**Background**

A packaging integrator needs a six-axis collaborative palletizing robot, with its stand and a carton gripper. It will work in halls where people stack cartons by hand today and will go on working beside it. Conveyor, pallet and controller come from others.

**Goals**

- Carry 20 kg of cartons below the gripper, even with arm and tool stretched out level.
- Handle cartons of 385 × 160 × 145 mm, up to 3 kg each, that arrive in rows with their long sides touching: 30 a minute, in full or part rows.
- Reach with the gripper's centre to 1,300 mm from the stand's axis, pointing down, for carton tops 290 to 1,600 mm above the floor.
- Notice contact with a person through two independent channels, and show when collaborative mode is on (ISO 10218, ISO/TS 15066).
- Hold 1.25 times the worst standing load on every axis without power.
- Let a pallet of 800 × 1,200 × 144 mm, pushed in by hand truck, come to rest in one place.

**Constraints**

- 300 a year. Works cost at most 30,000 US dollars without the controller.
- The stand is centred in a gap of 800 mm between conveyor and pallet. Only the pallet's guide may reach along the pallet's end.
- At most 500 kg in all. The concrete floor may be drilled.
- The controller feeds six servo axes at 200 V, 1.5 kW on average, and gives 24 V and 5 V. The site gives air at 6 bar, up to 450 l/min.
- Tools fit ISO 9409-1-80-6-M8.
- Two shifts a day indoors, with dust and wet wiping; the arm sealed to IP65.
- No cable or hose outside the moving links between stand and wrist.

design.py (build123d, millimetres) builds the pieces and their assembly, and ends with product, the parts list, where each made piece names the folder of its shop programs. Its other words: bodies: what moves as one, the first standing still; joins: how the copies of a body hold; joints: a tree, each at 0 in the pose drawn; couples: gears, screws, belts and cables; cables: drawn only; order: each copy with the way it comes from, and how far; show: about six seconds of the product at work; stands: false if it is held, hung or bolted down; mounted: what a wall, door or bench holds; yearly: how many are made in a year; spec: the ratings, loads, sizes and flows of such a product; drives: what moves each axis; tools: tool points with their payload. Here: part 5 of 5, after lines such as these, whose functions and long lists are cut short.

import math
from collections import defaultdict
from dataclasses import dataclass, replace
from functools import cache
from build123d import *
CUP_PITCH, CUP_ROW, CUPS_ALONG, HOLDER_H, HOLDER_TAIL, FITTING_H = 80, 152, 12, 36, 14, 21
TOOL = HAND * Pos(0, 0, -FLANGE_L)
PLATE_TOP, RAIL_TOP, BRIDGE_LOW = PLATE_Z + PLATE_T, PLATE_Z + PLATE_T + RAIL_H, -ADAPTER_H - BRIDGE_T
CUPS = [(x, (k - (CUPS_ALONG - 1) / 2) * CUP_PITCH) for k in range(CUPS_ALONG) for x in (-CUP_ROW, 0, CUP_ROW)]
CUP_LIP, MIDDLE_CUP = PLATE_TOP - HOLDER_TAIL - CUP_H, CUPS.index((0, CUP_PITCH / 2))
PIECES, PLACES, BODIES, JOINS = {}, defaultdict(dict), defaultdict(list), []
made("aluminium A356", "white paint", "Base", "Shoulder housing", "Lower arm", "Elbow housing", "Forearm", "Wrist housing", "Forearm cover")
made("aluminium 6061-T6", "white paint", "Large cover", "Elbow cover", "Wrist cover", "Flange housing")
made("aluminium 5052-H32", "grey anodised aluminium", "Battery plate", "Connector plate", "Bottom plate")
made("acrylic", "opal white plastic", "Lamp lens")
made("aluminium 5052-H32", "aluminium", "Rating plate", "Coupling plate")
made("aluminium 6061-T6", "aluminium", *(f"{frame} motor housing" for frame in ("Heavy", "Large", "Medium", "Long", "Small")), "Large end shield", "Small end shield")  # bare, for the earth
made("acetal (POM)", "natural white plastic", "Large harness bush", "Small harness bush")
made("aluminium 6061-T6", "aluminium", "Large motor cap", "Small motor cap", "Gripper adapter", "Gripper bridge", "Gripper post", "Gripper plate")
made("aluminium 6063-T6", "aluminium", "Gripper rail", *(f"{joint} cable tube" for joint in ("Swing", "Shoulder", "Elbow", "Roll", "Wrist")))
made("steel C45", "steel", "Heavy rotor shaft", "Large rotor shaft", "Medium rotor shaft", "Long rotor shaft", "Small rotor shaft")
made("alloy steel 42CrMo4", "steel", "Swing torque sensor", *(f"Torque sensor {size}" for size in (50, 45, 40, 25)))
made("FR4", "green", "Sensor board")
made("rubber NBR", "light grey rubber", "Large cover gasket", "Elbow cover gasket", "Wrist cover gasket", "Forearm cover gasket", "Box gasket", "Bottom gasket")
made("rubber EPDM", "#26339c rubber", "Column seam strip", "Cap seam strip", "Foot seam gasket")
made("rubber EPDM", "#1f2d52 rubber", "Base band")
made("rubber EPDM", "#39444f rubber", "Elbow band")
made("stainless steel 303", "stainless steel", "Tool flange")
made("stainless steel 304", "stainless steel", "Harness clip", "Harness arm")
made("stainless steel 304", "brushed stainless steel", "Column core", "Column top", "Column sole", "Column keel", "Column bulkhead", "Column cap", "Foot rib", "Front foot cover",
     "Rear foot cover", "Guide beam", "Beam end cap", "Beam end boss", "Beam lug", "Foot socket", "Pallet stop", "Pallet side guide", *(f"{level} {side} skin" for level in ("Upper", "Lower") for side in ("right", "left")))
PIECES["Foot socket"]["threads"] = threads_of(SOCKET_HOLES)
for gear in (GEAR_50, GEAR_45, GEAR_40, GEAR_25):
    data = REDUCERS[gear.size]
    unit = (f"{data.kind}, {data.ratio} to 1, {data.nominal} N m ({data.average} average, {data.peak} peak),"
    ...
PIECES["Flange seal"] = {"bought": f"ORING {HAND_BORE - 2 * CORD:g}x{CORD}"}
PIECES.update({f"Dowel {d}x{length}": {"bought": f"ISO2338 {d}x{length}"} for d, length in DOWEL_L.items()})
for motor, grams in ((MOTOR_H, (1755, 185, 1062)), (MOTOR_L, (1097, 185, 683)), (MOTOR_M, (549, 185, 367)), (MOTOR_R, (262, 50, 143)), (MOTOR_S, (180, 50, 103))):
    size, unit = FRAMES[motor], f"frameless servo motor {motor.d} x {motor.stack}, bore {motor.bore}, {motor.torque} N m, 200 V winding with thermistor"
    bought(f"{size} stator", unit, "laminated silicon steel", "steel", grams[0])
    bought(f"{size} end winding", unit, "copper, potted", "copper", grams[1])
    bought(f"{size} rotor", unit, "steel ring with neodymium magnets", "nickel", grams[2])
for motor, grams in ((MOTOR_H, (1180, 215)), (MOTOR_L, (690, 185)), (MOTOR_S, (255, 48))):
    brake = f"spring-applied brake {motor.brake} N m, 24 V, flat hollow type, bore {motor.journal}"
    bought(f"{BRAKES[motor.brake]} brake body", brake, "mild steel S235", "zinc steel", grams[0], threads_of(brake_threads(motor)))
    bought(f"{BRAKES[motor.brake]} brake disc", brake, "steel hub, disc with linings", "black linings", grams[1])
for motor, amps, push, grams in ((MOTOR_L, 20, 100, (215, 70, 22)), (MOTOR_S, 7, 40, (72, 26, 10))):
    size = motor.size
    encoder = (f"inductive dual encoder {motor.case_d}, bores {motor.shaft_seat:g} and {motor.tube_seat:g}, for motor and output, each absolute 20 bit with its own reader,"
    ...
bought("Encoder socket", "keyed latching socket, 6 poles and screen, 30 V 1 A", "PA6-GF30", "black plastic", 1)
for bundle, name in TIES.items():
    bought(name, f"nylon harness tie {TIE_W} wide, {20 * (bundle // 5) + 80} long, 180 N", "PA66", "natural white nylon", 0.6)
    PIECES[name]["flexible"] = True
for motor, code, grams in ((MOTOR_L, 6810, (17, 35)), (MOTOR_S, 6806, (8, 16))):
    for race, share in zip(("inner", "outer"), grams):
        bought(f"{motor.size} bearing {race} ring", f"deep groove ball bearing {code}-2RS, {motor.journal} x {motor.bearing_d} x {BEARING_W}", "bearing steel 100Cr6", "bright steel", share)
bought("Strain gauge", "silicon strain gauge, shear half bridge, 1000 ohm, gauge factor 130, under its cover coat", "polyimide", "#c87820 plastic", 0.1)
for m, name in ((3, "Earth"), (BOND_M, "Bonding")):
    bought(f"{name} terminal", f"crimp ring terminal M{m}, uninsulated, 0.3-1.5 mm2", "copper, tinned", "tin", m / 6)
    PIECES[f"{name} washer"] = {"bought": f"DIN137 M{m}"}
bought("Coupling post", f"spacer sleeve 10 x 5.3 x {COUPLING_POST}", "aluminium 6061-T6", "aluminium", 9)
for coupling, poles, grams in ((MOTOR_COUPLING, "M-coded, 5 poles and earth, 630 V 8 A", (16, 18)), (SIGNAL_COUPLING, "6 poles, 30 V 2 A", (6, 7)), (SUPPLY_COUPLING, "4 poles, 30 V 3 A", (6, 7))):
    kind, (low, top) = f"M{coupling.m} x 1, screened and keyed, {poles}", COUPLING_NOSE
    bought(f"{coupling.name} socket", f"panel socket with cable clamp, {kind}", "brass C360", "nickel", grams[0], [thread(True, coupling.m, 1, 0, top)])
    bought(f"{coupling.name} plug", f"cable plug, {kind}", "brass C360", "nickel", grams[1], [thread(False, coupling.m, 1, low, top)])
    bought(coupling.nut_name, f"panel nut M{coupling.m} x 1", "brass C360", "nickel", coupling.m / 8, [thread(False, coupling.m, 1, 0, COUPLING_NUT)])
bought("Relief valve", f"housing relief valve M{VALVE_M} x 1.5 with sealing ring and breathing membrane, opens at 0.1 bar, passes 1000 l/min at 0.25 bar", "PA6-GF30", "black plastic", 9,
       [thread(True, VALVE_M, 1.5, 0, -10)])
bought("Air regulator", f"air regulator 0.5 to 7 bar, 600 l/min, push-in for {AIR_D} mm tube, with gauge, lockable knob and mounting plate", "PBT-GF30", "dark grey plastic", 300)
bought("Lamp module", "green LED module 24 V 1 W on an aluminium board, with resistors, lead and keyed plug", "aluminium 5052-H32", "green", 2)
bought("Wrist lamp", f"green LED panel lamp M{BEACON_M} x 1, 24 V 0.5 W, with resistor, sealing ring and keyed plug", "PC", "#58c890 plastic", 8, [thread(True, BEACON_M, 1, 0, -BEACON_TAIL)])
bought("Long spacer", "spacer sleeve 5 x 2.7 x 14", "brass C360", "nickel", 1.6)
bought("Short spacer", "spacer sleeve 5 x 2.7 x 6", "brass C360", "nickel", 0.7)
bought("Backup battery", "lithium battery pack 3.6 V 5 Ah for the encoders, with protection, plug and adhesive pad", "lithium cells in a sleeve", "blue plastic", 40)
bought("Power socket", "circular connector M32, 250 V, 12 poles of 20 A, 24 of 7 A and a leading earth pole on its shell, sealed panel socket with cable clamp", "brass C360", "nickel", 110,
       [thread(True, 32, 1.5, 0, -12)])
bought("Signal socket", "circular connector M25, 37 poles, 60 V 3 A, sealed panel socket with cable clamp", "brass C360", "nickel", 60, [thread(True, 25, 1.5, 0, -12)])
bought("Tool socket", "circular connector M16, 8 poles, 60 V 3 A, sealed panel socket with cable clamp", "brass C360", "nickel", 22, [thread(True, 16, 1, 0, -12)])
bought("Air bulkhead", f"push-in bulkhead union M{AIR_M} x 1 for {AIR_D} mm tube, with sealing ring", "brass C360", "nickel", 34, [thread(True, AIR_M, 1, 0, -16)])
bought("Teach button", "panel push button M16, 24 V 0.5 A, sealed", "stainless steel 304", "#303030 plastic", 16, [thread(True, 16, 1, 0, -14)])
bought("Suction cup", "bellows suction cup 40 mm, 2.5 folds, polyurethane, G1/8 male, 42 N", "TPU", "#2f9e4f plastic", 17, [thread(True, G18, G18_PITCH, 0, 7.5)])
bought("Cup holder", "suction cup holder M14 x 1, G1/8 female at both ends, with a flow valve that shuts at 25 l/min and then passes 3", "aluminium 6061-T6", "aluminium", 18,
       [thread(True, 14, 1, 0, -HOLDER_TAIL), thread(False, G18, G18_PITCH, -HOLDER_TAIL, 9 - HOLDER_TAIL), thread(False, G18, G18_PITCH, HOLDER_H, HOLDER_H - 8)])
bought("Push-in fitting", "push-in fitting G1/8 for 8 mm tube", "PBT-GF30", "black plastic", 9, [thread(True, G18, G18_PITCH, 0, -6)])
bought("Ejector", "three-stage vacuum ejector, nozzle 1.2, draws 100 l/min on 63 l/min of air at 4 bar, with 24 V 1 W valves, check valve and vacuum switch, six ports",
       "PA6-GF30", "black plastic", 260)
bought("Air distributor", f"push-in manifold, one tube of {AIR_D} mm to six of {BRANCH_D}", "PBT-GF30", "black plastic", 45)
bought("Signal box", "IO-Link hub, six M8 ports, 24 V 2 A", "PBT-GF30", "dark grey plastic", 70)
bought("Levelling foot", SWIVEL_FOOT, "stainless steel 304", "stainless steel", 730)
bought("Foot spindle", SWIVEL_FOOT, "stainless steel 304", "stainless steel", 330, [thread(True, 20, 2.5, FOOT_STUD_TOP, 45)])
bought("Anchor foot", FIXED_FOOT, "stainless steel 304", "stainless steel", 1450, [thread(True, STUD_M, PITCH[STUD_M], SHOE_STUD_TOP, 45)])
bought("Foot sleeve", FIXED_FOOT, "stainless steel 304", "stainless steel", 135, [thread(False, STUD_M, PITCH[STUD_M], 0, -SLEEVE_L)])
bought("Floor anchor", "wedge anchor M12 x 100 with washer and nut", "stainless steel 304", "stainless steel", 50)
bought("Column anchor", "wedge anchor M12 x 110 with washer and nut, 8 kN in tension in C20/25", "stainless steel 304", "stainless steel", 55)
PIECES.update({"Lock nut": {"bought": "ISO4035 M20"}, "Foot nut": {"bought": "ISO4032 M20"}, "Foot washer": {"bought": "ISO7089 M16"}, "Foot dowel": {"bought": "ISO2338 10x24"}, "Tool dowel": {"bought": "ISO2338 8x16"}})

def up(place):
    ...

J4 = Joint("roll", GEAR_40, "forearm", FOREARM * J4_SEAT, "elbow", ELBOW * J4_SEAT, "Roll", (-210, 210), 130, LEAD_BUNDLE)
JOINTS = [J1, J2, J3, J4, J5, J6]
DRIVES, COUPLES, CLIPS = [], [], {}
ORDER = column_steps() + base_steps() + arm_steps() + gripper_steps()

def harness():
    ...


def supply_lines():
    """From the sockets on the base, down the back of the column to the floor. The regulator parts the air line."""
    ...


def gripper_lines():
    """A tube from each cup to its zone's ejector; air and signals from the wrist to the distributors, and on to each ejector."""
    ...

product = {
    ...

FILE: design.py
    "pieces": PIECES,
    "bodies": {name: BODIES[name] for name in ("frame", "shoulder", "lower arm", "elbow", "forearm", "wrist", "hand", *(j.rotor for j in JOINTS))},
    "joins": JOINS,
    # The ranges are the arm's own; in the cell, the controller's monitored zones and limits keep arm and gripper clear of the column, and the gripper clear of the forearm.
    # The roll axis has its reducer in the forearm, so there the holder turns and the output stands.
    "joints": [{"name": j.name, "type": "hinge", "on": j.driven if j is J4 else j.holder, "moves": j.holder if j is J4 else j.driven,
                "at": j.seat.position, "axis": up(j.seat), "range": j.limits} for j in JOINTS]
    + [{"name": j.rotor, "type": "hinge", "on": j.holder, "moves": j.rotor, "at": j.seat.position, "axis": up(j.rear if j is J4 else j.seat)} for j in JOINTS],
    "couples": COUPLES,
    "drives": DRIVES,
    "tools": [{"on": f"Suction cup-{MIDDLE_CUP + 1}", "at": (TOOL * Pos(*CUPS[MIDDLE_CUP], CUP_LIP)).position, "payload_kg": 20}],
    # The controller stands in a cabinet of its own, with the fuses of every rail; its lines end at the three sockets on the base.
    # 200 V three-phase, from six servo amplifiers behind the two-channel stop circuit: one screened orange lead to each motor's socket,
    #   4 x 1.5 mm2 for swing, shoulder and elbow (up to 10 A, 16 A peak) and 4 x 0.34 mm2 for roll, bend and flange (2.8 A; 7 A peak for the roll, 5 A for the others).
    #   The fourth core is the earth. It ends on the end shield's stud, and bare faces carry it on through motor housing and reducer to the link.
    #   The power socket's earth pole lies on its shell; from it 1.5 mm2 go to a stud in the base, and to one in the elbow, which holds no motor.
    #   A stop is of category 1: the amplifiers brake the arm within the drives' peak torques, then torque goes off and the brakes shut.
    #   The brakes stop a moving arm only if the power or a drive fails.
    # 24 V 4 A from the controller's six brake outputs: one pair in each motor's lead, on a plug of its own (0.9 A the heavy brake, 0.6 A a large, 0.3 A a small one).
    # 5 V 1.2 A, the 3.6 V backup and one serial pair for each axis, green and screened: from the signal socket to each encoder's socket. It gives the amplifier the
    #   motor's angle and the winding's temperature, and the safety controller the joint's own angle as a second channel and as its zero.
    #   The backup battery (red and black) is wired to the signal socket, and keeps the count of turns on axes that go further than once round.
    # 24 V 0.1 A from a monitored output of the safety controller, white: from the signal socket to the lamps in the elbow's cover and on the wrist.
    #   They shine while the arm's force and speed are limited.
    # Twice 5 V 0.3 A and RS-485, violet and screened: two separate chains from the signal socket, each through one board of every joint. A board reads its own bridge
    #   (white), and the last one a teach button. The safety controller compares the two torques of each joint, and stops the arm if they differ.
    # 24 V 1.5 A and IO-Link, grey: from the signal socket to the socket on the wrist, the signal box, and the six ejectors' valves and switches.
    # The harness is two made-up looms, which meet at the couplings in the elbow. The lower one is pinned to the connector plate on the bench, and is drawn in from there;
    # its other ends, 24 across at most, pass the bores of 35 one after the other. The plugs of the upper one, 15 across at most, pass those of 22 before the air tube goes in.
    "cables": supply_lines() + harness() + gripper_lines(),
    # The harness is drawn in as each link goes on, and the anchors' holes are drilled through the feet; the order leaves both out
    "order": ORDER,
    "stands": False,
    "mounted": [name for piece in ("Anchor foot", "Column anchor", "Levelling foot", "Pallet stop", "Pallet side guide", "Floor anchor") for name in PLACES[piece]],
    "show": [
        {"move": {"shoulder": 10, "elbow": -4, "bend": 14}, "seconds": 0.6},
        {"move": {"swing": -106, "flange": -106}, "seconds": 1.5},
        {"move": {"shoulder": -10.5, "elbow": -0.5, "bend": -10}, "seconds": 0.6},
        {"move": {"shoulder": 18, "elbow": -10, "bend": 28}, "seconds": 0.7},
        {"move": {"swing": -50, "roll": 15, "flange": 0}, "seconds": 0.9},
        {"move": {"swing": 0, "roll": 0, "flange": 180}, "seconds": 1.2},
        {"move": {"shoulder": 0, "elbow": 0, "bend": 0}, "seconds": 0.8}],
    # the gripper's 10 kg and the 250 kg of the column with its pallet guide are estimates.
    "spec": {"grams": 400000, "volts": 200, "watts": 1500, "mates": [["Tool flange-1", "PCD 80"]],
             "flows": [{"of": "air", "bar": 0.6, "bore": 3.5, "in": (TOOL * Pos(*CUPS[0], CUP_LIP + 2)).position,
                        "out": (TOOL * Pos(*CUPS[0], PLATE_TOP + HOLDER_H + FITTING_H - 2)).position}]},
}
